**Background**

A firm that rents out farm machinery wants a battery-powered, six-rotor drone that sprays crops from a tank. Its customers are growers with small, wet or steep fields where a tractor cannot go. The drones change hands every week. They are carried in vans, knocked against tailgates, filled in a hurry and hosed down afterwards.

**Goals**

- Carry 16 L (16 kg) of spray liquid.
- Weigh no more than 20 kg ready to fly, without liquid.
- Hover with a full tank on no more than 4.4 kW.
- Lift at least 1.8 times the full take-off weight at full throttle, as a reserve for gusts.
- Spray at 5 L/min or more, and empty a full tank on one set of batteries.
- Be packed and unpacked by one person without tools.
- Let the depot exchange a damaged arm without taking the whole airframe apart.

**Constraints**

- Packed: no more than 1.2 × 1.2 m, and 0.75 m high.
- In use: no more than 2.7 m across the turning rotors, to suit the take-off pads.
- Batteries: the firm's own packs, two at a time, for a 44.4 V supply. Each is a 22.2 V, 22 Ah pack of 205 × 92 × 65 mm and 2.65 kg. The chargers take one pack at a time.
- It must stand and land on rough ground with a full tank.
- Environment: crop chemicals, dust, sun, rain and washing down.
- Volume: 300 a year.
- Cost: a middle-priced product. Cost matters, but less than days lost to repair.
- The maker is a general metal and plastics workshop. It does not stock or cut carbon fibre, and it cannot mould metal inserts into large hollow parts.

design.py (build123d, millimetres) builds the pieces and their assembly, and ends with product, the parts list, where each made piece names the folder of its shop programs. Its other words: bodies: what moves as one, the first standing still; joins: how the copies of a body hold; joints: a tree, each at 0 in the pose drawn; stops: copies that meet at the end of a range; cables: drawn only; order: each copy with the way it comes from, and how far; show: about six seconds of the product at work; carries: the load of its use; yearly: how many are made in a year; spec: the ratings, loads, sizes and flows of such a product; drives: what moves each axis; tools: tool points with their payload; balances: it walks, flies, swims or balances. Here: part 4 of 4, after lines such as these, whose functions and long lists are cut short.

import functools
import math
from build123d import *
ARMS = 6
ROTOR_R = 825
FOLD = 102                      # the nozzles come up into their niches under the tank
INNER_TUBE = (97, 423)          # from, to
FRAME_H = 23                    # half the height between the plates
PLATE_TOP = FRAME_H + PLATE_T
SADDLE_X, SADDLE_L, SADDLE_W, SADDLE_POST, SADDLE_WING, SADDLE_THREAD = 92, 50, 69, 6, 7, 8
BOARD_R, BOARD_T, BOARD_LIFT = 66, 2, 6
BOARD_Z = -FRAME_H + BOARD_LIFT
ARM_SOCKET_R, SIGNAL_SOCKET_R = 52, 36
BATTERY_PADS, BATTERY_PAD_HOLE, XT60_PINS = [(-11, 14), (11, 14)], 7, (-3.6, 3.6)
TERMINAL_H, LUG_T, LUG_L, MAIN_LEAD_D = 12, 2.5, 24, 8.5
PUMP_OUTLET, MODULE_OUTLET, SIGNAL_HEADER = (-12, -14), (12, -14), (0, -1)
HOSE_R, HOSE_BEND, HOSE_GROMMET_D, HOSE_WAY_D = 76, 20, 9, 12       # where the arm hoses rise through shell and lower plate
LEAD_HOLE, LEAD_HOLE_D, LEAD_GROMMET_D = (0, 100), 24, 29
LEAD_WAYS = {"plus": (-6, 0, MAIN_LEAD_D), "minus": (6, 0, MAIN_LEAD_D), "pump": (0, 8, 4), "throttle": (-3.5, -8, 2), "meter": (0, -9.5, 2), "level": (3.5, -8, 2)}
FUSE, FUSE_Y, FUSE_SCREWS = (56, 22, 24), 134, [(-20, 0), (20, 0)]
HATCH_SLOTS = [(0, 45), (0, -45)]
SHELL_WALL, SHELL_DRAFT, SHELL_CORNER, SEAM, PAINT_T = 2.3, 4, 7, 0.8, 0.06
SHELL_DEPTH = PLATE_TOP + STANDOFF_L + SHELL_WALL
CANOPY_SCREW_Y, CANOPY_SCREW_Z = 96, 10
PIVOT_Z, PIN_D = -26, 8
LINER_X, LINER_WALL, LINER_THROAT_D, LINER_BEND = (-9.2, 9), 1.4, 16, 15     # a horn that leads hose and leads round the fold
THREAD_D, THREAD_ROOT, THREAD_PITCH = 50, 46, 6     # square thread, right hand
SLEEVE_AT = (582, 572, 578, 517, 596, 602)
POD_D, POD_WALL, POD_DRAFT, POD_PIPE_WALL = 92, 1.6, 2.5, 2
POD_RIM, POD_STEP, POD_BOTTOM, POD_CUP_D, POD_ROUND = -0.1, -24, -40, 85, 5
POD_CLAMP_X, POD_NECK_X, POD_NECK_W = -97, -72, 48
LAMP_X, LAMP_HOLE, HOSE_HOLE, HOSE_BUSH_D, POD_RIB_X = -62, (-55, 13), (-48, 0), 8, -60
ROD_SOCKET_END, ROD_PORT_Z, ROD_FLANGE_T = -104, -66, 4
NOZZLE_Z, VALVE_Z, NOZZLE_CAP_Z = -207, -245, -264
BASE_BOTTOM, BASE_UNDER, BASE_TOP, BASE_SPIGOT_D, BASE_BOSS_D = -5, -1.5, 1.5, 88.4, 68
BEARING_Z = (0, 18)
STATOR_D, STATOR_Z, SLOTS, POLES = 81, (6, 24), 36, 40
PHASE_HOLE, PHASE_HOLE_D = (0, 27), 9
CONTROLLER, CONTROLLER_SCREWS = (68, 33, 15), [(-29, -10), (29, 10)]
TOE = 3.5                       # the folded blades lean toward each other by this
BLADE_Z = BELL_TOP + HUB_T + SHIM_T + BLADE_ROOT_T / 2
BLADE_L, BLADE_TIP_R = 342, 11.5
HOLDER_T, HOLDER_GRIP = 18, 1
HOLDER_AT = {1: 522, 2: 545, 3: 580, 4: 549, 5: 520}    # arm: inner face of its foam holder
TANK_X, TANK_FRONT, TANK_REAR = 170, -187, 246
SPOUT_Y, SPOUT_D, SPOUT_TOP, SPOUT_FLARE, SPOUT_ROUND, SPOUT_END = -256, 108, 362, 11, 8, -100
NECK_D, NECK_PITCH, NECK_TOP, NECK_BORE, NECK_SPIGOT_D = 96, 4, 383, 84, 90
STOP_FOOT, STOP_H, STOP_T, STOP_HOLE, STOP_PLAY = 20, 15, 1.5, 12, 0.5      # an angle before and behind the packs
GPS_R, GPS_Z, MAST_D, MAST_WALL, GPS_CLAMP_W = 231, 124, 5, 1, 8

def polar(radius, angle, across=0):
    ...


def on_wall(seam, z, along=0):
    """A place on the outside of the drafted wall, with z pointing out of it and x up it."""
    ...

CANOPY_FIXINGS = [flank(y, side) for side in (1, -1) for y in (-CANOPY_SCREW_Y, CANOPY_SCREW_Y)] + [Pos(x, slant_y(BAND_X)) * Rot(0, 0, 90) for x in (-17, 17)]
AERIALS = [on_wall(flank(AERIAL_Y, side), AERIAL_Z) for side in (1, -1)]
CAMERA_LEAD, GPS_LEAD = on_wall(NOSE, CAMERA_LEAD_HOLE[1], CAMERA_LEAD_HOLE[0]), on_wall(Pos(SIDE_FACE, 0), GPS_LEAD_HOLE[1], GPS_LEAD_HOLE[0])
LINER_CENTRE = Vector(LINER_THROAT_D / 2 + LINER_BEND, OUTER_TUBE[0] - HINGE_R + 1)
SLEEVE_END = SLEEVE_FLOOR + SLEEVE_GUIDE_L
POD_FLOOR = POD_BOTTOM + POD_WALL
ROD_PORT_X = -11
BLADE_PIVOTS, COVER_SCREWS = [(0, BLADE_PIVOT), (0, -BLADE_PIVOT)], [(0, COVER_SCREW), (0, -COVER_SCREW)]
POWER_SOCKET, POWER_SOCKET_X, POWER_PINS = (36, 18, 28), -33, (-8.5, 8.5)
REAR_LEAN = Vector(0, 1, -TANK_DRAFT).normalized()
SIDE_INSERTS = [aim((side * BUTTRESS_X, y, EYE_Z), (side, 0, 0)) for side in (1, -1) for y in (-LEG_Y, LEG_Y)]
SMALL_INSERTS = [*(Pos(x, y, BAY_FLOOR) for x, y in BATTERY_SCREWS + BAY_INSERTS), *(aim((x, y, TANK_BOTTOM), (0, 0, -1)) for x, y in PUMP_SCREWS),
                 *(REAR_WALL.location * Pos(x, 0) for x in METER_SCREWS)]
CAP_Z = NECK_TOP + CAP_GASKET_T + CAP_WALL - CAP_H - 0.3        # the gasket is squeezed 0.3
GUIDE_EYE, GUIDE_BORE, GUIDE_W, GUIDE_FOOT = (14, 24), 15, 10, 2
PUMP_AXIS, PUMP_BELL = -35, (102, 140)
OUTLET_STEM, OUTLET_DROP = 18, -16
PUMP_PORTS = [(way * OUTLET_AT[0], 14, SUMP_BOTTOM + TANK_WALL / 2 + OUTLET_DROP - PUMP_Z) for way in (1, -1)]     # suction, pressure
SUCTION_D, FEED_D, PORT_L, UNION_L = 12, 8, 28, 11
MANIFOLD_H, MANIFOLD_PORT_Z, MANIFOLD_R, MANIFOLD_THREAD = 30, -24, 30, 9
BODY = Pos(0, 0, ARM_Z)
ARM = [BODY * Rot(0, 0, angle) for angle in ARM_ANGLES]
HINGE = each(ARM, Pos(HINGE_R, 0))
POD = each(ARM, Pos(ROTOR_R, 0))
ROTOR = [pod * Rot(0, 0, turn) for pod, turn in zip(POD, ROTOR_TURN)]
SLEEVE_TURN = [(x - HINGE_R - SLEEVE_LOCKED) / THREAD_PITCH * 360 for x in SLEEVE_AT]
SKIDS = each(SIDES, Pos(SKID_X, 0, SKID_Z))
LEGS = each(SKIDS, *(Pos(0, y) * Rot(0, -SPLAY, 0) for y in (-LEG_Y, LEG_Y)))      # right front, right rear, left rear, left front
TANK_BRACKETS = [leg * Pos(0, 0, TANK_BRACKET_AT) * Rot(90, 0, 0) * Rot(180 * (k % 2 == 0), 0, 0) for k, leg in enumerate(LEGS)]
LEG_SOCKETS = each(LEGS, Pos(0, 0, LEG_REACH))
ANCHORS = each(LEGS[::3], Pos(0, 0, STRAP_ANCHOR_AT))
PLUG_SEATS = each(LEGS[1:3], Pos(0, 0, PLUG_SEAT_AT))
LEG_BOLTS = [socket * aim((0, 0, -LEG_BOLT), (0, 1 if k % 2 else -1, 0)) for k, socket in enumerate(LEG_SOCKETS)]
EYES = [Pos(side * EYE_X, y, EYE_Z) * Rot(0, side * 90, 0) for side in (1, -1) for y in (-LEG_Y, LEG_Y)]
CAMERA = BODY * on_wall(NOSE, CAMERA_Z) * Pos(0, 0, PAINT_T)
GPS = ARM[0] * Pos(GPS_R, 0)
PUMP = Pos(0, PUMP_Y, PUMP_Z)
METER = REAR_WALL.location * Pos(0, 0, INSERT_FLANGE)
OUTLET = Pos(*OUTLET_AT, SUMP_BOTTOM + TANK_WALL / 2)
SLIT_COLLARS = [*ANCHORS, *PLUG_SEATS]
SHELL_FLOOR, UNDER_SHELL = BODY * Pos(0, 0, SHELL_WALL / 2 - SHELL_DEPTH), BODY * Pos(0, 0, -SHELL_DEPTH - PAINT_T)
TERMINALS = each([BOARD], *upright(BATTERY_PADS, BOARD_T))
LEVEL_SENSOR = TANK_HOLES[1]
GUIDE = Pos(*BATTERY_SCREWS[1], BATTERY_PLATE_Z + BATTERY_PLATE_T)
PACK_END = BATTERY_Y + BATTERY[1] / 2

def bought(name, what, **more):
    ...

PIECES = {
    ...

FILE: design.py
    **bought("Front strap", "hook-and-loop strap 25 mm, doubled", material="fabric", finish="black rubber", grams=18),
}


def own(k, *names):
    """The copies on arm or leg k; a name with a number has so many on each."""
    counted = [(name, 1) if isinstance(name, str) else name for name in names]
    return [f"{name}-{k * n + i + 1}" for name, n in counted for i in range(n)]


def every(name, count):
    return own(0, (name, count))


def blades(k):
    return own(k // 2, ("Blade CW" if k % 2 else "Blade CCW", 2))


def point(frame, *at):
    return [round(v, 3) for v in (frame * Pos(*at)).position]


def way(frame, *direction):
    return [round(v, 5) for v in (frame * Pos(*direction)).position - frame.position]


UP, DOWN = [0, 0, 1], [0, 0, -1]
BODIES, JOINTS, STOPS, DRIVES, JOINS = {"frame": []}, [], [], [], []
BLADE_SWING = 2 * (90 + TOE)
HOLDER_FREE, HOLDER_LIFT = ROTOR_R - BLADE_L - HOLDER_T - 1, 25     # a holder is pushed in until the blade tips are free, and then lifted off the arm

for k in range(ARMS):
    n = k + 1
    BODIES[f"arm {n}"] = own(k, "Hinge knuckle", ("Hinge washer", 2), "Hinge liner", "Knuckle screw", "Outer tube", "Pod shell", "Pod cap", ("Pod screw", 4), "Arm lamp", "Hose bush", "Guard", ("Guard screw", 3),
                             "Rod socket", ("Rod screw", 2), "Hose fitting", "Drop rod", "Nozzle body", "Nozzle cap", "Motor base", ("Motor screw", 4),
                             "Motor controller", ("Controller screw", 2), "Phase grommet", "Stator", ("Bearing outer ring", 2), "Bearing spacer", "Circlip")
    BODIES[f"sleeve {n}"] = own(k, "Lock sleeve")
    BODIES[f"rotor {n}"] = own(k, ("Bearing inner ring", 2), "Shaft spacer", "Motor shaft", "Thrust washer", "Thrust screw", "Bell cap", "Flux ring", "Magnet ring", "Hub", ("Hub screw", 4),
                               ("Blade pin", 2), ("Lower blade washer", 2), ("Upper blade washer", 2), ("Blade O-ring", 2), "Hub cover", ("Cover screw", 2))
    bare = {"after": {f"holder {n}.slide": HOLDER_AT[k] - HOLDER_FREE, f"holder {n}.turn": HOLDER_LIFT}} if k in HOLDER_AT else {}
    out = (ROTOR_R + POD_CLAMP_X - SLEEVE_END - SLEEVE_AT[k] - 0.15) / THREAD_PITCH * 360
    JOINTS += [
        {"name": f"fold {n}", "type": "hinge", "on": "frame", "moves": f"arm {n}", "at": point(HINGE[k], 0, 0, PIVOT_Z), "axis": way(ARM[k], 0, 1, 0), "range": [0, FOLD],
         "holds_by": [f"Hinge washer-{2 * k + 1}", f"Hinge hood-{n}"]},
        # The sleeve's thread takes it through four and a half turns; beyond them it slides along the tube without turning
        {"name": f"lock {n}", "type": "screw", "on": f"arm {n}", "moves": f"sleeve {n}", "at": point(ARM[k], SLEEVE_AT[k], 0, 0), "axis": way(ARM[k], 1, 0, 0),
         "pitch": THREAD_PITCH, "range": [-SLEEVE_TURN[k], out], "comes_out": True, **bare},
        {"name": f"rotor {n}", "type": "hinge", "on": f"arm {n}", "moves": f"rotor {n}", "at": point(POD[k], 0, 0, BEARING_Z[1]), "axis": UP, **bare}]
    STOPS += [*({"joint": f"fold {n}", "at": at, "between": own(k, "Hinge knuckle", "Hinge hood")} for at in (0, FOLD)),
              {"joint": f"lock {n}", "at": out, "between": own(k, "Lock sleeve", "Pod cap")}]
    DRIVES.append({"joint": f"rotor {n}", "by": own(k, "Stator", "Magnet ring"), "rated": 3.5, "peak": 6, "speed": 3700 * 6})
    for i, (side, (x, y)) in enumerate(zip("ab", BLADE_PIVOTS)):
        BODIES[f"blade {n}{side}"] = [blades(k)[i], f"Blade bush-{2 * k + i + 1}"]
        JOINTS.append({"name": f"blade {n}{side}", "type": "hinge", "on": f"rotor {n}", "moves": f"blade {n}{side}", "at": point(ROTOR[k], x, y, BLADE_Z), "axis": DOWN if y > 0 else UP,
                       "range": [0, BLADE_SWING], "holds_by": [f"Upper blade washer-{2 * k + i + 1}", blades(k)[i]], **bare})
        STOPS += [{"joint": f"blade {n}{side}", "at": at, "between": [blades(k)[i], f"Hub-{n}"]} for at in (0, BLADE_SWING)]
        JOINS += [[f"Blade pin-{2 * k + i + 1}", f"Hub-{n}", "press"], [f"Bearing outer ring-{2 * k + i + 1}", f"Motor base-{n}", "press"], [f"Bearing inner ring-{2 * k + i + 1}", f"Motor shaft-{n}", "press"],
                  [blades(k)[i], f"Blade bush-{2 * k + i + 1}", "overmould"], [f"Hinge washer-{2 * k + i + 1}", f"Hinge knuckle-{n}", "glue"]]
    JOINS += [[pin, f"Root saddle-{n}", "press"] for pin in own(k, ("Saddle dowel", 8))]
    JOINS += [[*own(k, a, b), how] for a, b, how in (
        ("Inner tube", "Hinge hood", "glue"), ("Outer tube", "Hinge knuckle", "glue"), ("Hinge liner", "Hinge knuckle", "glue"), ("Inner tube", "Root cap", "clamp"), ("Outer tube", "Pod cap", "clamp"),
        ("Arm lamp", "Pod shell", "glue"), ("Hose bush", "Pod shell", "press"), ("Drop rod", "Rod socket", "glue"), ("Drop rod", "Nozzle body", "glue"), ("Stator", "Motor base", "glue"),
        ("Motor shaft", "Bell cap", "press"), ("Flux ring", "Bell cap", "glue"), ("Magnet ring", "Flux ring", "glue"), ("Thrust screw", "Motor shaft", "glue"))]
    JOINS += [[screw, f"{held}-{n}", "glue"] for name, count, held in (("Hub screw", 4, "Bell cap"), ("Cover screw", 2, "Hub")) for screw in own(k, (name, count))]
    JOINS.append([*own(k, "Arm plug", "Arm socket"), "press"])      # a plug that its contacts grip, and that pulls out by hand
    JOINS += [[f"{name}-{n}", "Distribution board-1", "solder"] for name in ("Arm socket", "Arm fuse")]

# The foam holders grip their tubes until they are taken off for flight; their joint only draws them off the blade tips and lifts them
for i, (k, x) in enumerate(HOLDER_AT.items()):
    BODIES[f"holder {k + 1}"] = own(i, "Blade holder")
    JOINTS.append({"name": f"holder {k + 1}", "type": "turn-slide", "on": f"arm {k + 1}", "moves": f"holder {k + 1}", "at": point(POD[k], 0, 0, 0),
                   "axis": way(ARM[k], -1, 0, 0), "about": way(ARM[k], 0, 1, 0), "range": {"slide": [0, x - HOLDER_FREE], "turn": [0, HOLDER_LIFT]},
                   "after": {f"holder {k + 1}.slide": x - HOLDER_FREE}, "comes_out": True, "holds_by": "hand"})

MODULES = ["Flight controller-1", "Power module-1", "Receiver-1"]
SEALS = [*every("Flank seal", 4), "Tail seal-1", "Nose seal-1"]
TANK_INSERTS = every("Side insert", 4) + every("Tank insert", len(SMALL_INSERTS))
BODIES["cap"] = ["Filler cap-1", "Cap gasket-1", "Vent plug-1"]
BODIES["pump rotor"] = ["Pump rotor-1"]
JOINTS += [{"name": "cap", "type": "screw", "on": "frame", "moves": "cap", "at": [0, SPOUT_Y, CAP_Z], "axis": UP, "pitch": NECK_PITCH, "range": [0, 1440], "comes_out": True},
           {"name": "pump", "type": "hinge", "on": "frame", "moves": "pump rotor", "at": point(PUMP, 0, PUMP_BELL[0], PUMP_AXIS), "axis": [0, 1, 0]}]
DRIVES.append({"joint": "pump", "by": ["Pump-1", "Pump rotor-1"], "rated": 0.2, "peak": 0.4, "speed": 3000 * 6})
JOINS += [*([module, "Hatch plate-1", "glue"] for module in MODULES),       # foam tape, which peels off
          ["GPS clamp-1", "Inner tube-1", "clamp"], ["GPS mast-1", "GPS clamp-1", "glue"], ["GPS receiver-1", "GPS mast-1", "glue"],
          ["Strap anchor-1", "Leg-1", "clamp"], ["Strap anchor-2", "Leg-4", "clamp"], ["Plug seat-1", "Leg-2", "clamp"], ["Plug seat-2", "Leg-3", "clamp"],
          *([*own(i, a, b), how] for i in (0, 1) for a, b, how in (("Power socket", "Plug seat", "glue"), ("Power plug", "Power socket", "press"))),       # the plugs pull out by hand
          *([terminal, "Distribution board-1", "solder"] for terminal in every("Power terminal", 2)), *([seal, "Lower shell-1", "glue"] for seal in SEALS),
          *([*own(k, "Leg", "Leg socket"), "glue"] for k in range(4)), *([pin, f"Leg post-{i // 2 + 1}", "press"] for i, pin in enumerate(every("Post dowel", 8))),
          ["Lead seal-1", "Lower shell-1", "press"], ["Tank seal-2", "Tank-1", "press"], ["Level sensor-1", "Tank seal-2", "press"],
          ["Filler neck-1", "Tank-1", "weld"], ["Tank seal-1", "Tank-1", "press"], ["Outlet-1", "Tank seal-1", "press"], ["Vent plug-1", "Filler cap-1", "press"], ["Cap gasket-1", "Filler cap-1", "press"],
          *([insert, "Tank-1", "press"] for insert in TANK_INSERTS),
          *([cushion, f"Skid-{i // 3 + 1}", "press"] for i, cushion in enumerate(every("Cushion", 6))),
          *([half, f"Leg-{i // 2 + 1}", "clamp"] for name in ("Tee half", "Bracket half") for i, half in enumerate(every(name, 8))),
          *(["Front strap-1", anchor, "tie"] for anchor in every("Strap anchor", 2)), *([strap, held, "tie"] for strap in every("Battery strap", 2) for held in every("Battery", 2)),      # hook and loop
          *([strap, "Battery plate-1", "glue"] for strap in every("Battery strap", 2))]


def put(what, direction, travel=40):
    return {"put": [what] if isinstance(what, str) else what, "from": direction, "travel": travel}


def put_along(names, places, travel=30, sign=1):
    """One step for each copy, along its own z axis."""
    return [put(name, way(place, 0, 0, sign), travel) for name, place in zip(names, places)]


def group(name, first, steps, direction, travel):
    return [{"group": name, "steps": [{"put": [first] if isinstance(first, str) else first}, *steps]}, put(f"@{name}", direction, travel)]


def motor_steps(k):
    def bearing(i):
        return put([f"Bearing outer ring-{2 * k + i}", f"Bearing inner ring-{2 * k + i}"], DOWN)

    bell = [put(own(k, "Flux ring"), DOWN), put(own(k, "Magnet ring"), DOWN), put(own(k, "Motor shaft"), UP)]
    return [bearing(2), put(own(k, "Bearing spacer"), DOWN), put(own(k, "Shaft spacer"), DOWN), bearing(1), put(own(k, "Circlip"), DOWN), put(own(k, "Phase grommet"), DOWN), put(own(k, "Stator"), UP),
            *group(f"bell {k + 1}", own(k, "Bell cap"), bell, UP, 50), put(own(k, "Thrust washer"), DOWN), put(own(k, "Thrust screw"), DOWN)]


def pod_steps(k):
    return [put(own(k, "Hose bush"), UP), put(own(k, "Motor controller"), UP, 60), put(own(k, ("Controller screw", 2)), UP, 60),
            *group(f"motor {k + 1}", own(k, "Motor base"), motor_steps(k), UP, 60), put(own(k, ("Motor screw", 4)), DOWN, 60), put(own(k, "Arm lamp"), DOWN),
            put(own(k, "Guard"), DOWN, 80), put(own(k, ("Guard screw", 3)), DOWN),
            put(own(k, "Rod socket"), DOWN), put(own(k, ("Rod screw", 2)), DOWN, 80), put(own(k, "Hose fitting"), way(ARM[k], -1, 0, 0), 90),
            put(own(k, "Drop rod"), DOWN), put(own(k, "Nozzle body", "Nozzle cap"), DOWN)]


def arm_steps(k):
    outward, left, right = way(ARM[k], 1, 0, 0), way(ARM[k], 0, 1, 0), way(ARM[k], 0, -1, 0)
    inward, washers = way(ARM[k], -1, 0, 0), own(k, ("Hinge washer", 2))
    outer = [put(washers[0], left), put(washers[1], right), put(own(k, "Outer tube"), outward, 90), put(own(k, "Knuckle screw"), DOWN), put(own(k, "Hinge liner"), inward),
             put(own(k, "Lock sleeve"), outward, 280),
             *group(f"pod {k + 1}", own(k, "Pod shell"), pod_steps(k), DOWN, 90),
             put(own(k, "Pod cap"), UP), put(own(k, ("Pod screw", 4)), UP)]
    cross, screws = own(k, ("Cross screw", 4)), own(k, ("Hinge screw", 2))
    return [put(own(k, "Hinge hood"), outward, 60), put(cross[::2], left), put(cross[1::2], right),
            *group(f"outer arm {k + 1}", own(k, "Hinge knuckle"), outer, outward, 100),
            put(own(k, "Hinge pin"), left, 60), put(screws[0], left), put(screws[1], right), *([put("GPS clamp-1", inward, 160)] if k == 0 else []),
            put(own(k, "Arm collar"), inward, 90)]


def propeller_steps(k):
    return [*group(f"hub {k + 1}", own(k, "Hub"), [put(own(k, ("Blade pin", 2)), UP)], UP, 20), put(own(k, ("Hub screw", 4)), UP), put(own(k, ("Lower blade washer", 2)), UP),
            *(step for blade_copy, bush in zip(blades(k), own(k, ("Blade bush", 2))) for step in group(blade_copy.lower(), bush, [put(blade_copy, UP, 12)], UP, 30)),
            put(own(k, ("Upper blade washer", 2)), UP), put(own(k, ("Blade O-ring", 2)), UP), put(own(k, "Hub cover"), UP), put(own(k, ("Cover screw", 2)), UP)]


def leg_steps(k):
    outward, inward, front = way(LEGS[k], 1, 0, 0), way(LEGS[k], -1, 0, 0), way(TANK_BRACKETS[k], 0, 0, 1)
    halves, brackets = own(k, ("Tee half", 2)), own(k, ("Bracket half", 2))
    return {"leg": [put(own(k, "Leg"), way(LEGS[k], 0, 0, -1), 535), put(own(k, "Leg bolt"), way(LEG_BOLTS[k], 0, 0, 1), 45), put(own(k, "Leg nut"), way(LEG_BOLTS[k], 0, 0, -1), 12)],
            "tee": [put(halves[0], outward), put(halves[1], inward), put(own(k, ("Tee screw", 2), "Skid screw"), outward), put(own(k, ("Tee nut", 3)), inward, 15)],
            "bracket": [put(brackets[0], front, 14), put(brackets[1], [-v for v in front], 14),
                        put(own(k, "Eye screw", "Bracket screw"), front, 30), put(own(k, ("Bracket nut", 2)), [-v for v in front], 12)]}


def collar_steps(i, place):
    return [put(f"Collar screw-{i}", way(place, 1, 0, 0), 20), put(f"Collar nut-{i}", way(place, -1, 0, 0), 8)]


TANK_STEPS = [*put_along(TANK_INSERTS, SIDE_INSERTS + SMALL_INSERTS), *put_along(every("Eye bolt", 4), EYES),
              put("Filler neck-1", UP), put("Tank seal-1", DOWN), put("Outlet-1", DOWN), put(["Pump-1", "Pump rotor-1"], DOWN, 70), put(every("Pump screw", 4), DOWN, 20),
              put("Flow meter-1", list(REAR_LEAN)), put(every("Meter screw", 2), list(REAR_LEAN)), put("Tank seal-2", DOWN), put("Level sensor-1", DOWN, 50),
              put(every("Pack stop", 2), UP, 50), put("Battery plate-1", UP, 50), put(every("Battery plate screw", 3), UP), put("Hose guide-1", UP), put("Guide screw-1", UP)]
SHELL_STEPS = [put(every("Hose grommet", ARMS), DOWN), put("Lead seal-1", DOWN), put(["Manifold-1", "Main fuse-1"], DOWN, 60), put(every("Manifold screw", 2) + every("Fuse screw", 2), UP)]


def saddle_steps(k):
    dowels = own(k, ("Saddle dowel", 8))
    return group(f"saddle {k + 1}", own(k, "Root saddle"), [put(dowels[:4], DOWN), put(dowels[4:], UP)], UP, 40)


ORDER = [
    {"put": ["Lower plate-1"]}, put("Lead grommet-1", UP), *(step for k in range(ARMS) for step in saddle_steps(k)), put(every("Lower plate screw", 4 * ARMS), DOWN), put(every("Shell standoff", ARMS), DOWN),
    *(step for k in range(4) for step in group(f"leg post {k + 1}", own(k, "Leg post"), [put(own(k, ("Post dowel", 2)), DOWN)], UP, 60)),
    put("Camera bracket-1", UP), put(every("Camera bracket screw", 2), DOWN), put(every("Board spacer", ARMS), UP), put(every("Post screw", ARMS), DOWN),
    *group("lower shell", "Lower shell-1", SHELL_STEPS, DOWN, 70), put(every("Shell screw", ARMS), DOWN),
    put(["Camera-1", *every("Camera lamp", 2)], way(CAMERA, 0, 0, 1)), put(every("Camera screw", 2), way(CAMERA, 0, 0, -1), 15),
    *put_along(every("Aerial", 2), AERIALS), *put_along(every("Aerial nut", 2), AERIALS, 8, -1), *put_along(["GPS grommet-1"], [GPS_LEAD]),
    *group("board", "Distribution board-1", [put(every("Arm fuse", ARMS), DOWN), put(every("Arm socket", ARMS), UP), put(every("Power terminal", 2), UP)], UP, 60), put(every("Hatch post", ARMS), UP),
    put(every("Cable lug", 2), UP), put(every("Terminal screw", 2), UP), put(SEALS, UP),

    *(step for k in range(ARMS) for step in group(f"whole arm {k + 1}", own(k, "Inner tube"), arm_steps(k), UP, 90)),
    put(every("Root cap", ARMS), UP), put(every("Retaining screw", ARMS), UP), put(every("Root clamp screw", 4 * ARMS), UP), put(every("Arm plug", ARMS), UP),
    *group("upper plate", "Upper plate-1", [put(every("Canopy bracket", 6), DOWN), put(every("Canopy bracket screw", 12), UP)], UP, 40), put(every("Upper plate screw", 4 * ARMS), UP),
    *put_along(every("Leg socket", 4), LEG_SOCKETS, 50, -1), put(every("Leg socket washer", 8), UP), put(every("Leg socket screw", 8), UP, 70),
    put("Hatch plate-1", UP), put(every("Hatch screw", ARMS), UP), put(MODULES, UP),
    put("Collar screw-1", UP), put("Collar nut-1", DOWN), put("GPS mast-1", UP), put("GPS receiver-1", UP),
    *(step for k in range(4) for step in leg_steps(k)["leg"]),
    *(step for i, seat in enumerate(PLUG_SEATS) for step in group(f"plug seat {i + 1}", own(i, "Plug seat"), [put(own(i, "Power socket"), way(seat, 0, 0, 1))], way(seat, 0, 0, -1), 495)),
    *put_along(every("Strap anchor", 2), ANCHORS, 455, -1), *(step for i, place in enumerate(SLIT_COLLARS) for step in collar_steps(i + 2, place)),
    *group("tank", "Tank-1", TANK_STEPS, DOWN, 330), *(step for k in range(4) for step in leg_steps(k)["bracket"]),
    *(step for i in (0, 1) for step in group(f"skid {i + 1}", own(i, "Skid"), [put(cushion, way(SKIDS[i], 0, side, 0), 320) for cushion, side in zip([own(i, ("Cushion", 3))[j] for j in (1, 0, 2)], (1, -1, 1))], DOWN, 40)),
    *(step for k in range(4) for step in leg_steps(k)["tee"]),
    put("Canopy-1", UP, 70), *put_along(every("Canopy screw", 6), [on_wall(seam, CANOPY_SCREW_Z) for seam in CANOPY_FIXINGS], 15),
    *(step for k in range(ARMS) for step in propeller_steps(k)),
    *({"put": own(i, "Blade holder"), "path": [way(ARM[k], HOLDER_FREE - x, 0, 0), [0, 0, 70]]} for i, (k, x) in enumerate(HOLDER_AT.items())),
    *group("cap", "Filler cap-1", [put("Cap gasket-1", DOWN), put("Vent plug-1", UP)], UP, 30),
    {"put": every("Battery", 2), "path": [[0, 0, STOP_H], [0, 300, 0]]}, {"put": every("Battery strap", 2), "in_place": "threaded"}, {"put": ["Front strap-1"], "in_place": "threaded"},
    *put_along(every("Power plug", 2), PLUG_SEATS, 14, -1),
]

# Supply rails
#   44.4 V: two 6S 22 Ah packs, 110 A in hover, 180 A at the drives' rated torque and 330 A for seconds at their peak. Each pack has its own anti-spark plug
#           (250 A lasting, 400 A peak) on a rear leg, and comes out by itself to be charged. The airframe puts them in series through a slow 200 A fuse,
#           which is the lowest rating in the path and bears the peak for half a minute. 16 mm2 silicone leads end in lugs on the board's terminals (350 A).
#           The board is laid out for the peak and varnished. Pulling either plug is the stop: it cuts every drive. The flight controller also disarms them by radio.
#   44.4 V, 18 A in hover and 55 A peak: one XT60 outlet (60 A) behind its own 60 A fuse, and two 12 AWG leads for each motor controller (80 A, set to limit itself to 55 A),
#           which gives its stator 63 A at peak torque by three 14 AWG leads
#   44.4 V, 5 A fuse: the pump (60 W), whose controller is built in
#   44.4 V, 3 A fuse: the power module, which gives 5 V 3 A (flight controller, GPS, flow meter, level sensor) and 12 V 2 A (receiver, camera, lamps)
# Signals
#   Six throttle outputs go from the flight controller through the board's header and its six sockets to the motor controllers, each of which feeds its arm lamp.
#   The motors have no brake or encoder: the controllers read the rotor's angle from the windings.
#   Pump throttle, flow meter, level sensor, GPS and receiver end on the flight controller; camera and aerials on the receiver.
# Ways
#   Every hose joint lies outside the body: the six arm hoses pass through it unbroken. The feed hose and the tank's leads rise at the left of the packs.
#   Each arm's leads lie in braided sleeving, laced to the hose, and are tied in the hinge liner's throat, so nothing slides on the horn.
#   The hose is heat-set in a coil in the inner tube: it has 80 mm to give, the fold takes 45, and it draws them back.
#   Leads that come in pairs or more under one sheath are one cable; the sleeving and the small plugs at their ends are left out
X, Y, Z = Vector(1, 0, 0), Vector(0, 1, 0), Vector(0, 0, 1)
FLOOR, PLUS, MINUS, HOSE = Pos(0, 0, 50), "#b01810 plastic", "black rubber", "#26262a plastic"      # the cables' heights beside the tank count from 50 above the ground


def via(frame, at, heading, body="frame"):
    return [body, point(frame, *at), way(frame, *Vector(heading).normalized())]


def cable(d, finish, *through):
    return {"d": d, "finish": finish, "through": list(through)}


SPIRAL_X, SPIRAL_PITCH, SPIRAL_TURNS = 125, 84, 3


def along_arm(k, y, z, throat):
    """From the root of the inner tube, in a coil to the hinge, and just through the liner's throat."""
    arm, twist = f"arm {k + 1}", 2 * math.pi / SPIRAL_PITCH
    spiral = [via(ARM[k] * Rot(90 * i, 0, 0), (SPIRAL_X + SPIRAL_PITCH * i / 4, y, z), (1, -twist * z, twist * y)) for i in range(1, 4 * SPIRAL_TURNS)]
    return [via(ARM[k], (INNER_TUBE[0] + 3, y, z), X), via(ARM[k], (SPIRAL_X - 8, y, z), X), *spiral, via(ARM[k], (SPIRAL_X + SPIRAL_PITCH * SPIRAL_TURNS + 8, y, z), X),
            via(ARM[k], (INNER_TUBE[1] - 6, *throat), X), via(HINGE[k], (LINER_CENTRE.Y, *throat), X, arm), via(HINGE[k], (LINER_X[1] + 10, *throat), X, arm)]


def arm_cables(k):
    arm, pod, top = f"arm {k + 1}", POD[k], BOARD_Z + BOARD_T
    case, fitting, ports = -(CONTROLLER[0] - 18) / 2, ROD_PORT_X - 18.5, POD_FLOOR + 11
    outlet, hose_z = MANIFOLD_PORT_Z - SHELL_DEPTH - PAINT_T, -11.5
    return [
        *(cable(3.5, finish, via(ARM[k], (ARM_SOCKET_R, side * XT60_PINS[1], top + 21), Z), via(ARM[k], (ARM_SOCKET_R + 11, side * 5, top + 32.5), X),
                *along_arm(k, side * 8, -9, (side * 4.4, 0.5)), via(pod, (-56, side * 7, -9), X, arm), via(pod, (case, side * 6, ports), X, arm)) for side, finish in ((-1, PLUS), (1, MINUS))),
        cable(2, "white plastic", via(ARM[k], (SIGNAL_SOCKET_R, 0, top + 8), Z), via(ARM[k], (ARM_SOCKET_R, 13, top + 24), X), *along_arm(k, 12.5, -7, (0, 3)),
              via(pod, (-56, 11.5, -7), X, arm), via(pod, (case, 10.5, ports), X, arm)),
        cable(6, HOSE, via(ARM[k], (MANIFOLD_R - 8, 0, outlet), X), via(ARM[k], (HOSE_R - HOSE_BEND, 0, outlet), X), via(ARM[k], (HOSE_R, 0, outlet + HOSE_BEND), Z),
              via(ARM[k], (HOSE_R, 0, hose_z - HOSE_BEND), Z), via(ARM[k], (HOSE_R + HOSE_BEND, 0, hose_z), X), *along_arm(k, 0, hose_z, (0, -4.6)), via(pod, (-66, 0, -4.6), X, arm),
              via(pod, (*HOSE_HOLE, POD_STEP + POD_WALL), -Z, arm), via(pod, (*HOSE_HOLE, ROD_PORT_Z + 18), -Z, arm), via(pod, (fitting, 0, ROD_PORT_Z), X, arm), via(pod, (fitting + 11, 0, ROD_PORT_Z), X, arm)),
        *(cable(2.5, MINUS, via(pod, (2 * x, CONTROLLER[1] / 2 - 0.5, ports - y), Y, arm), via(pod, (x, PHASE_HOLE[1] + y, BASE_BOTTOM - 8), Z, arm),
                via(pod, (x, PHASE_HOLE[1] + y, STATOR_Z[0] - 3), Z, arm)) for x, y in (polar(1.5, angle) for angle in (90, 210, 330))),
        cable(1.5, MINUS, via(pod, (case, 13.5, ports), -X, arm), via(pod, (LAMP_HOLE[0] + 6, LAMP_HOLE[1] + 1, -17.5), -X, arm), via(pod, (*LAMP_HOLE, POD_STEP), -Z, arm))]


def into_body(name):
    """Up through its own hole in the shell's seal, and through the lower plate."""
    x, y, d = LEAD_WAYS[name]
    return [via(BODY, (x, LEAD_HOLE[1] + y, -SHELL_DEPTH - 4), Z), via(BODY, (x, LEAD_HOLE[1] + y, -FRAME_H), Z)]


def through_hatch(x, side, heading=Z):
    return via(BODY, (x, side * HATCH_SLOTS[0][1], FRAME_H + 1), heading)


def to_controller(x, side):
    """Up through the hatch into a socket at one end of the flight controller."""
    return [through_hatch(x, side), via(BODY, (x, side * 30, PLATE_TOP + 9), -side * Y)]


def to_receiver(x, side, socket):
    return [through_hatch(x, side), via(BODY, (socket + 6, side * 38, PLATE_TOP + 10), (-1, -side, 0)), via(BODY, (socket, side * 19, PLATE_TOP + 7), -side * Y)]


def through_guide(x, z):
    """Forward over the tank's tail and through the guide's eye, at this place in it."""
    return [via(GUIDE, (GUIDE_EYE[0] + x, y, GUIDE_EYE[1] + z), -Y) for y in (60, -GUIDE_W / 2)]


def beside_the_packs(name, x, z):
    """From the guide, up and in over the left pack, and into the body."""
    return [*through_guide(x, z), via(GUIDE, (GUIDE_EYE[0] + x, -24 + 2 * z, 62), Z), via(FLOOR, (-66 + x, 126 + 2 * z, 402 - x), (1, 0, 1)), via(FLOOR, (-22, 112 + z, 420 - x), (1, -0.5, 0.5)), *into_body(name)]


def pack_lead(i, pin, finish):
    """From a pack's tail round to its plug."""
    side, out = 1 - 2 * i, pin / POWER_PINS[1]
    return cable(MAIN_LEAD_D, finish, via(FLOOR, (side * (34 - 8 * out), PACK_END, PACK_LEAD_Z), Y), via(FLOOR, (side * 78, PACK_END + 44 + 8 * out, PACK_LEAD_Z), side * X),
                 via(FLOOR, (side * (122 + 8 * out), PACK_END, PACK_LEAD_Z), -Y), via(PLUG_SEATS[i], (POWER_SOCKET_X + pin, side * 27, -59), (0, -side, 0)),
                 via(PLUG_SEATS[i], (POWER_SOCKET_X + pin, 0, -POWER_SOCKET[2] / 2 - 18), Z))


def from_socket(i, pin):
    return via(PLUG_SEATS[i], (POWER_SOCKET_X + pin, 0, POWER_SOCKET[2] / 2), Z)


PACK_LEAD_Z, BOARD_TOP, BARB = 345, BOARD_Z + BOARD_T, PORT_L - UNION_L
METER_PORTS = [(0, way * BARB, 12) for way in (1, -1)]
LUG_Z = TERMINAL_H + 4.7
CABLES = [
    *(c for k in range(ARMS) for c in arm_cables(k)),
    pack_lead(0, POWER_PINS[0], MINUS), pack_lead(0, POWER_PINS[1], PLUS), pack_lead(1, POWER_PINS[0], PLUS), pack_lead(1, POWER_PINS[1], MINUS),
    *(cable(MAIN_LEAD_D, finish, from_socket(i, POWER_PINS[1]), via(FLOOR, (side * 80, 106, 446), (-side * 0.3, 1, 0.1)), via(UNDER_SHELL, (side * (FUSE[0] / 2 + 14), FUSE_Y, -FUSE[2] / 2 - 3), -side * X),
            via(UNDER_SHELL, (side * FUSE[0] / 2, FUSE_Y, -FUSE[2] / 2 - 3), -side * X)) for i, side, finish in ((0, 1, PLUS), (1, -1, MINUS))),
    *(cable(MAIN_LEAD_D, finish, from_socket(i, POWER_PINS[0]), via(FLOOR, (side * 46, 84, 431), (-side, 0.6, 0.1)), *into_body(name), via(BODY, (side * 9.5, LEAD_HOLE[1] - 27, BOARD_TOP + LUG_Z), -Y),
            via(TERMINALS[1 - i], (0, LUG_L, LUG_Z), -Y)) for i, side, name, finish in ((0, 1, "minus", MINUS), (1, -1, "plus", PLUS))),
    cable(4, MINUS, via(PUMP, (-29, 85, PUMP_AXIS), -X), via(FLOOR, (-92, TANK_REAR - 10, 146), (-0.5, 1, 0.6)), via(FLOOR, (-112, TANK_REAR + 8, 230), Z), *beside_the_packs("pump", -4, 3),
          via(BODY, (0, 100, 4), (0, -0.7, 1)), via(BODY, (-9, 66, 15), (-0.3, -1, 0)), via(BODY, (PUMP_OUTLET[0], PUMP_OUTLET[1] + 14, 15), -Y), via(BODY, (*PUMP_OUTLET, BOARD_TOP + 11), -Z)),
    cable(2, MINUS, via(PUMP, (-29, 75, PUMP_AXIS), -X), via(FLOOR, (-96, TANK_REAR - 14, 146), (-0.5, 1, 0.6)), via(FLOOR, (-116, TANK_REAR + 6, 230), Z), *beside_the_packs("throttle", -5.5, -0.5),
          via(BODY, (-2, 84, 7), (0, -1, 0.8)), via(BODY, (-14, 58, 10), -Y), *to_controller(-14, 1)),
    cable(2, MINUS, via(METER, (-14, 0, 17), -X), via(METER, (-21, -24, 17), (0.3, -1, 0)), *beside_the_packs("meter", 3.2, 4.5), via(BODY, (0, 80, 6), (0, -1, 0.8)), via(BODY, (9, 58, 10), -Y), *to_controller(9, 1)),
    cable(2, MINUS, via(LEVEL_SENSOR, (0, 0, 14), Z), via(FLOOR, (-58, 50, 84), (-0.3, 1, 0)), via(FLOOR, (-72, 170, 112), (-0.1, 1, 0.4)), via(FLOOR, (-87, TANK_REAR - 12, 146), (-0.4, 1, 0.6)),
          via(FLOOR, (-106, TANK_REAR + 4, 230), Z), *beside_the_packs("level", 0.3, 5.5), via(BODY, (2, 84, 7), (0, -1, 0.8)), via(BODY, (14, 58, 10), -Y), *to_controller(14, 1)),
    cable(3, "white plastic", via(BODY, (*SIGNAL_HEADER, BOARD_TOP + 8), Z), via(BODY, (0, 14, 13), Y), via(BODY, (0, 35, 12), Y), *to_controller(0, 1)),
    *(cable(2, finish, via(BODY, (MODULE_OUTLET[0] + 2.5 * side, MODULE_OUTLET[1], BOARD_TOP + 11), Z), via(BODY, (18 + 1.5 * side, -31, 11), -Y), through_hatch(22 + 1.5 * side, -1),
            via(BODY, (38 + side, -39 - side, PLATE_TOP + 10), (1, 0.7, 0)), via(BODY, (49 + 1.5 * side, -18, PLATE_TOP + 7), Y)) for side, finish in ((-1, PLUS), (1, MINUS))),
    *(cable(3, MINUS, via(BODY, (side * 42, end, PLATE_TOP + 7), Y), via(BODY, (side * 30, 50, PLATE_TOP + 9), -side * X), via(BODY, (side * 18, 30, PLATE_TOP + 6), -Y)) for side, end in ((1, 18), (-1, 19))),
    *(cable(1.5, finish, via(BODY, (40 + x, -18, PLATE_TOP + 5), -Y), via(BODY, (0, -56 - x, PLATE_TOP + 5), -X), via(BODY, (-50 - x, -19, PLATE_TOP + 5), Y)) for x, finish in ((-2, PLUS), (3, MINUS))),
    cable(3, MINUS, via(BODY * CAMERA_LEAD, (0, 0, 0), -Z), via(BODY, (-22, -152, -11), (0.5, 1, 0.2)), via(BODY, (-4, -108, 0), Y), via(BODY, (-12, -62, 8), (-0.3, 1, 0.2)), *to_receiver(-20, -1, -40)),
    cable(1.5, MINUS, via(BODY * AERIALS[0], (0, 0, -7), -Z), via(BODY, (121, 57, -4), (-1, -0.7, 0.1)), via(ARM[0] * Rot(0, 0, 30), (85, 0, 5), -X), via(BODY, (40, 40, 12), (-1, 0.3, 0)), via(BODY, (-14, 40, 14), -X), *to_receiver(-22, 1, -48)),
    cable(1.5, MINUS, via(BODY * AERIALS[1], (0, 0, -7), -Z), via(BODY, (-121, 57, -4), (1, -0.7, 0.1)), via(ARM[2] * Rot(0, 0, 30), (85, 0, 5), -X), via(BODY, (-36, 43, 12), X), *to_receiver(-25, 1, -52)),
    cable(3, MINUS, via(GPS * Pos(0, 0, GPS_Z), (6, -34, 4), -Y), via(GPS, (10, -44, GPS_Z - 10), -Z), via(GPS, (10, -22, 62), (0, 0.3, -1)), via(GPS, (-6, -17, 22), (-0.7, -0.3, -1)),
          via(GPS, (-16, -21, -2), (-0.6, 0.1, -1)), via(GPS, (-38, -15, -15), -X), via(BODY * GPS_LEAD, (0, 0, 1), -Z), via(BODY * GPS_LEAD, (0, 0, -SHELL_WALL - 1), -Z),
          via(BODY, (SADDLE_X + SADDLE_L + 3, -40, -16), (-0.3, -1, 0.1)), via(BODY, (108, -47, -8), -X), via(ARM[0] * Rot(0, 0, -30), (88, 0, -2), (-1, -0.4, 0)),
          via(BODY, (26, -45, 9), -X), *to_controller(10, -1)),
    cable(SUCTION_D, HOSE, via(OUTLET, (0, BARB, OUTLET_DROP), Y), via(PUMP * Pos(PUMP_PORTS[0]), (0, -BARB, 0), Y)),
    cable(FEED_D, HOSE, via(PUMP * Pos(PUMP_PORTS[1]), (0, BARB, 0), Y), via(PUMP * Pos(PUMP_PORTS[1]), (0, 70, 0), Y), via(FLOOR, (-58, TANK_REAR + 12, 132), (-0.4, 0, 1)),
          via(METER, (0, PORT_L + 4, 12), -Y), via(METER, METER_PORTS[0], -Y)),
    cable(FEED_D, HOSE, via(METER, METER_PORTS[1], -Y), via(METER, (0, -PORT_L - 10, 12), -Y), *through_guide(1, -2.5), via(GUIDE, (GUIDE_EYE[0] + 1, -40, 60), Z),
          via(FLOOR, (-74, 102, 380), (0.2, -0.5, 1)), via(FLOOR, (-42, 58, 398), (0.6, -0.8, 0)), via(FLOOR, (-15, 20, 399), (0.6, -0.8, 0)),
          via(UNDER_SHELL, (0, 0, -MANIFOLD_H - 14), Z), via(UNDER_SHELL, (0, 0, -MANIFOLD_H - 4), Z)),
]

NUMBERS = range(1, ARMS + 1)
product = {
    "name": "Six-rotor spraying drone, 16 L",
    "yearly": 300,
    "pieces": PIECES,
    "bodies": BODIES,
    "joins": JOINS,
    "joints": JOINTS,
    "stops": STOPS,
    "drives": DRIVES,
    "tools": [{"on": "Tank-1", "at": [0, 0, 270], "payload_kg": 16}],
    "balances": True,
    "cables": CABLES,
    "order": ORDER,
    "show": [
        {"move": {f"fold {n}": FOLD for n in NUMBERS}, "seconds": 1},
        {"move": {f"fold {n}": 0 for n in NUMBERS}, "seconds": 1},
        {"move": {f"holder {k + 1}.slide": x - HOLDER_FREE for k, x in HOLDER_AT.items()}, "seconds": 0.5},
        {"move": {f"holder {k + 1}.turn": HOLDER_LIFT for k in HOLDER_AT}, "seconds": 0.5},
        {"move": {f"lock {n}": -SLEEVE_TURN[n - 1] for n in NUMBERS}, "seconds": 1},
        {"move": {f"blade {n}{side}": 90 + TOE for n in NUMBERS for side in "ab"}, "seconds": 1},
        {"move": {"pump": 2880, **{f"rotor {n}": 1800 if n % 2 else -1800 for n in NUMBERS}}, "seconds": 3, "steady": True}],
    "carries": [{"on": ["Tank-1"], "newtons": 160}],
    "spec": {"grams": 20000, "size": [1780, None, None], "volts": 44.4, "watts": 4400,
             "loads": [{"on": "Motor base-1", "newtons": 150, "way": UP, "at": point(POD[0], 0, 0, 0)}],
             "flows": [{"of": "water", "bar": 5, "in": point(POD[0], ROD_PORT_X - 4, 0, ROD_PORT_Z), "out": point(POD[0], 0, 0, NOZZLE_CAP_Z - 15), "bore": 3}]},
}
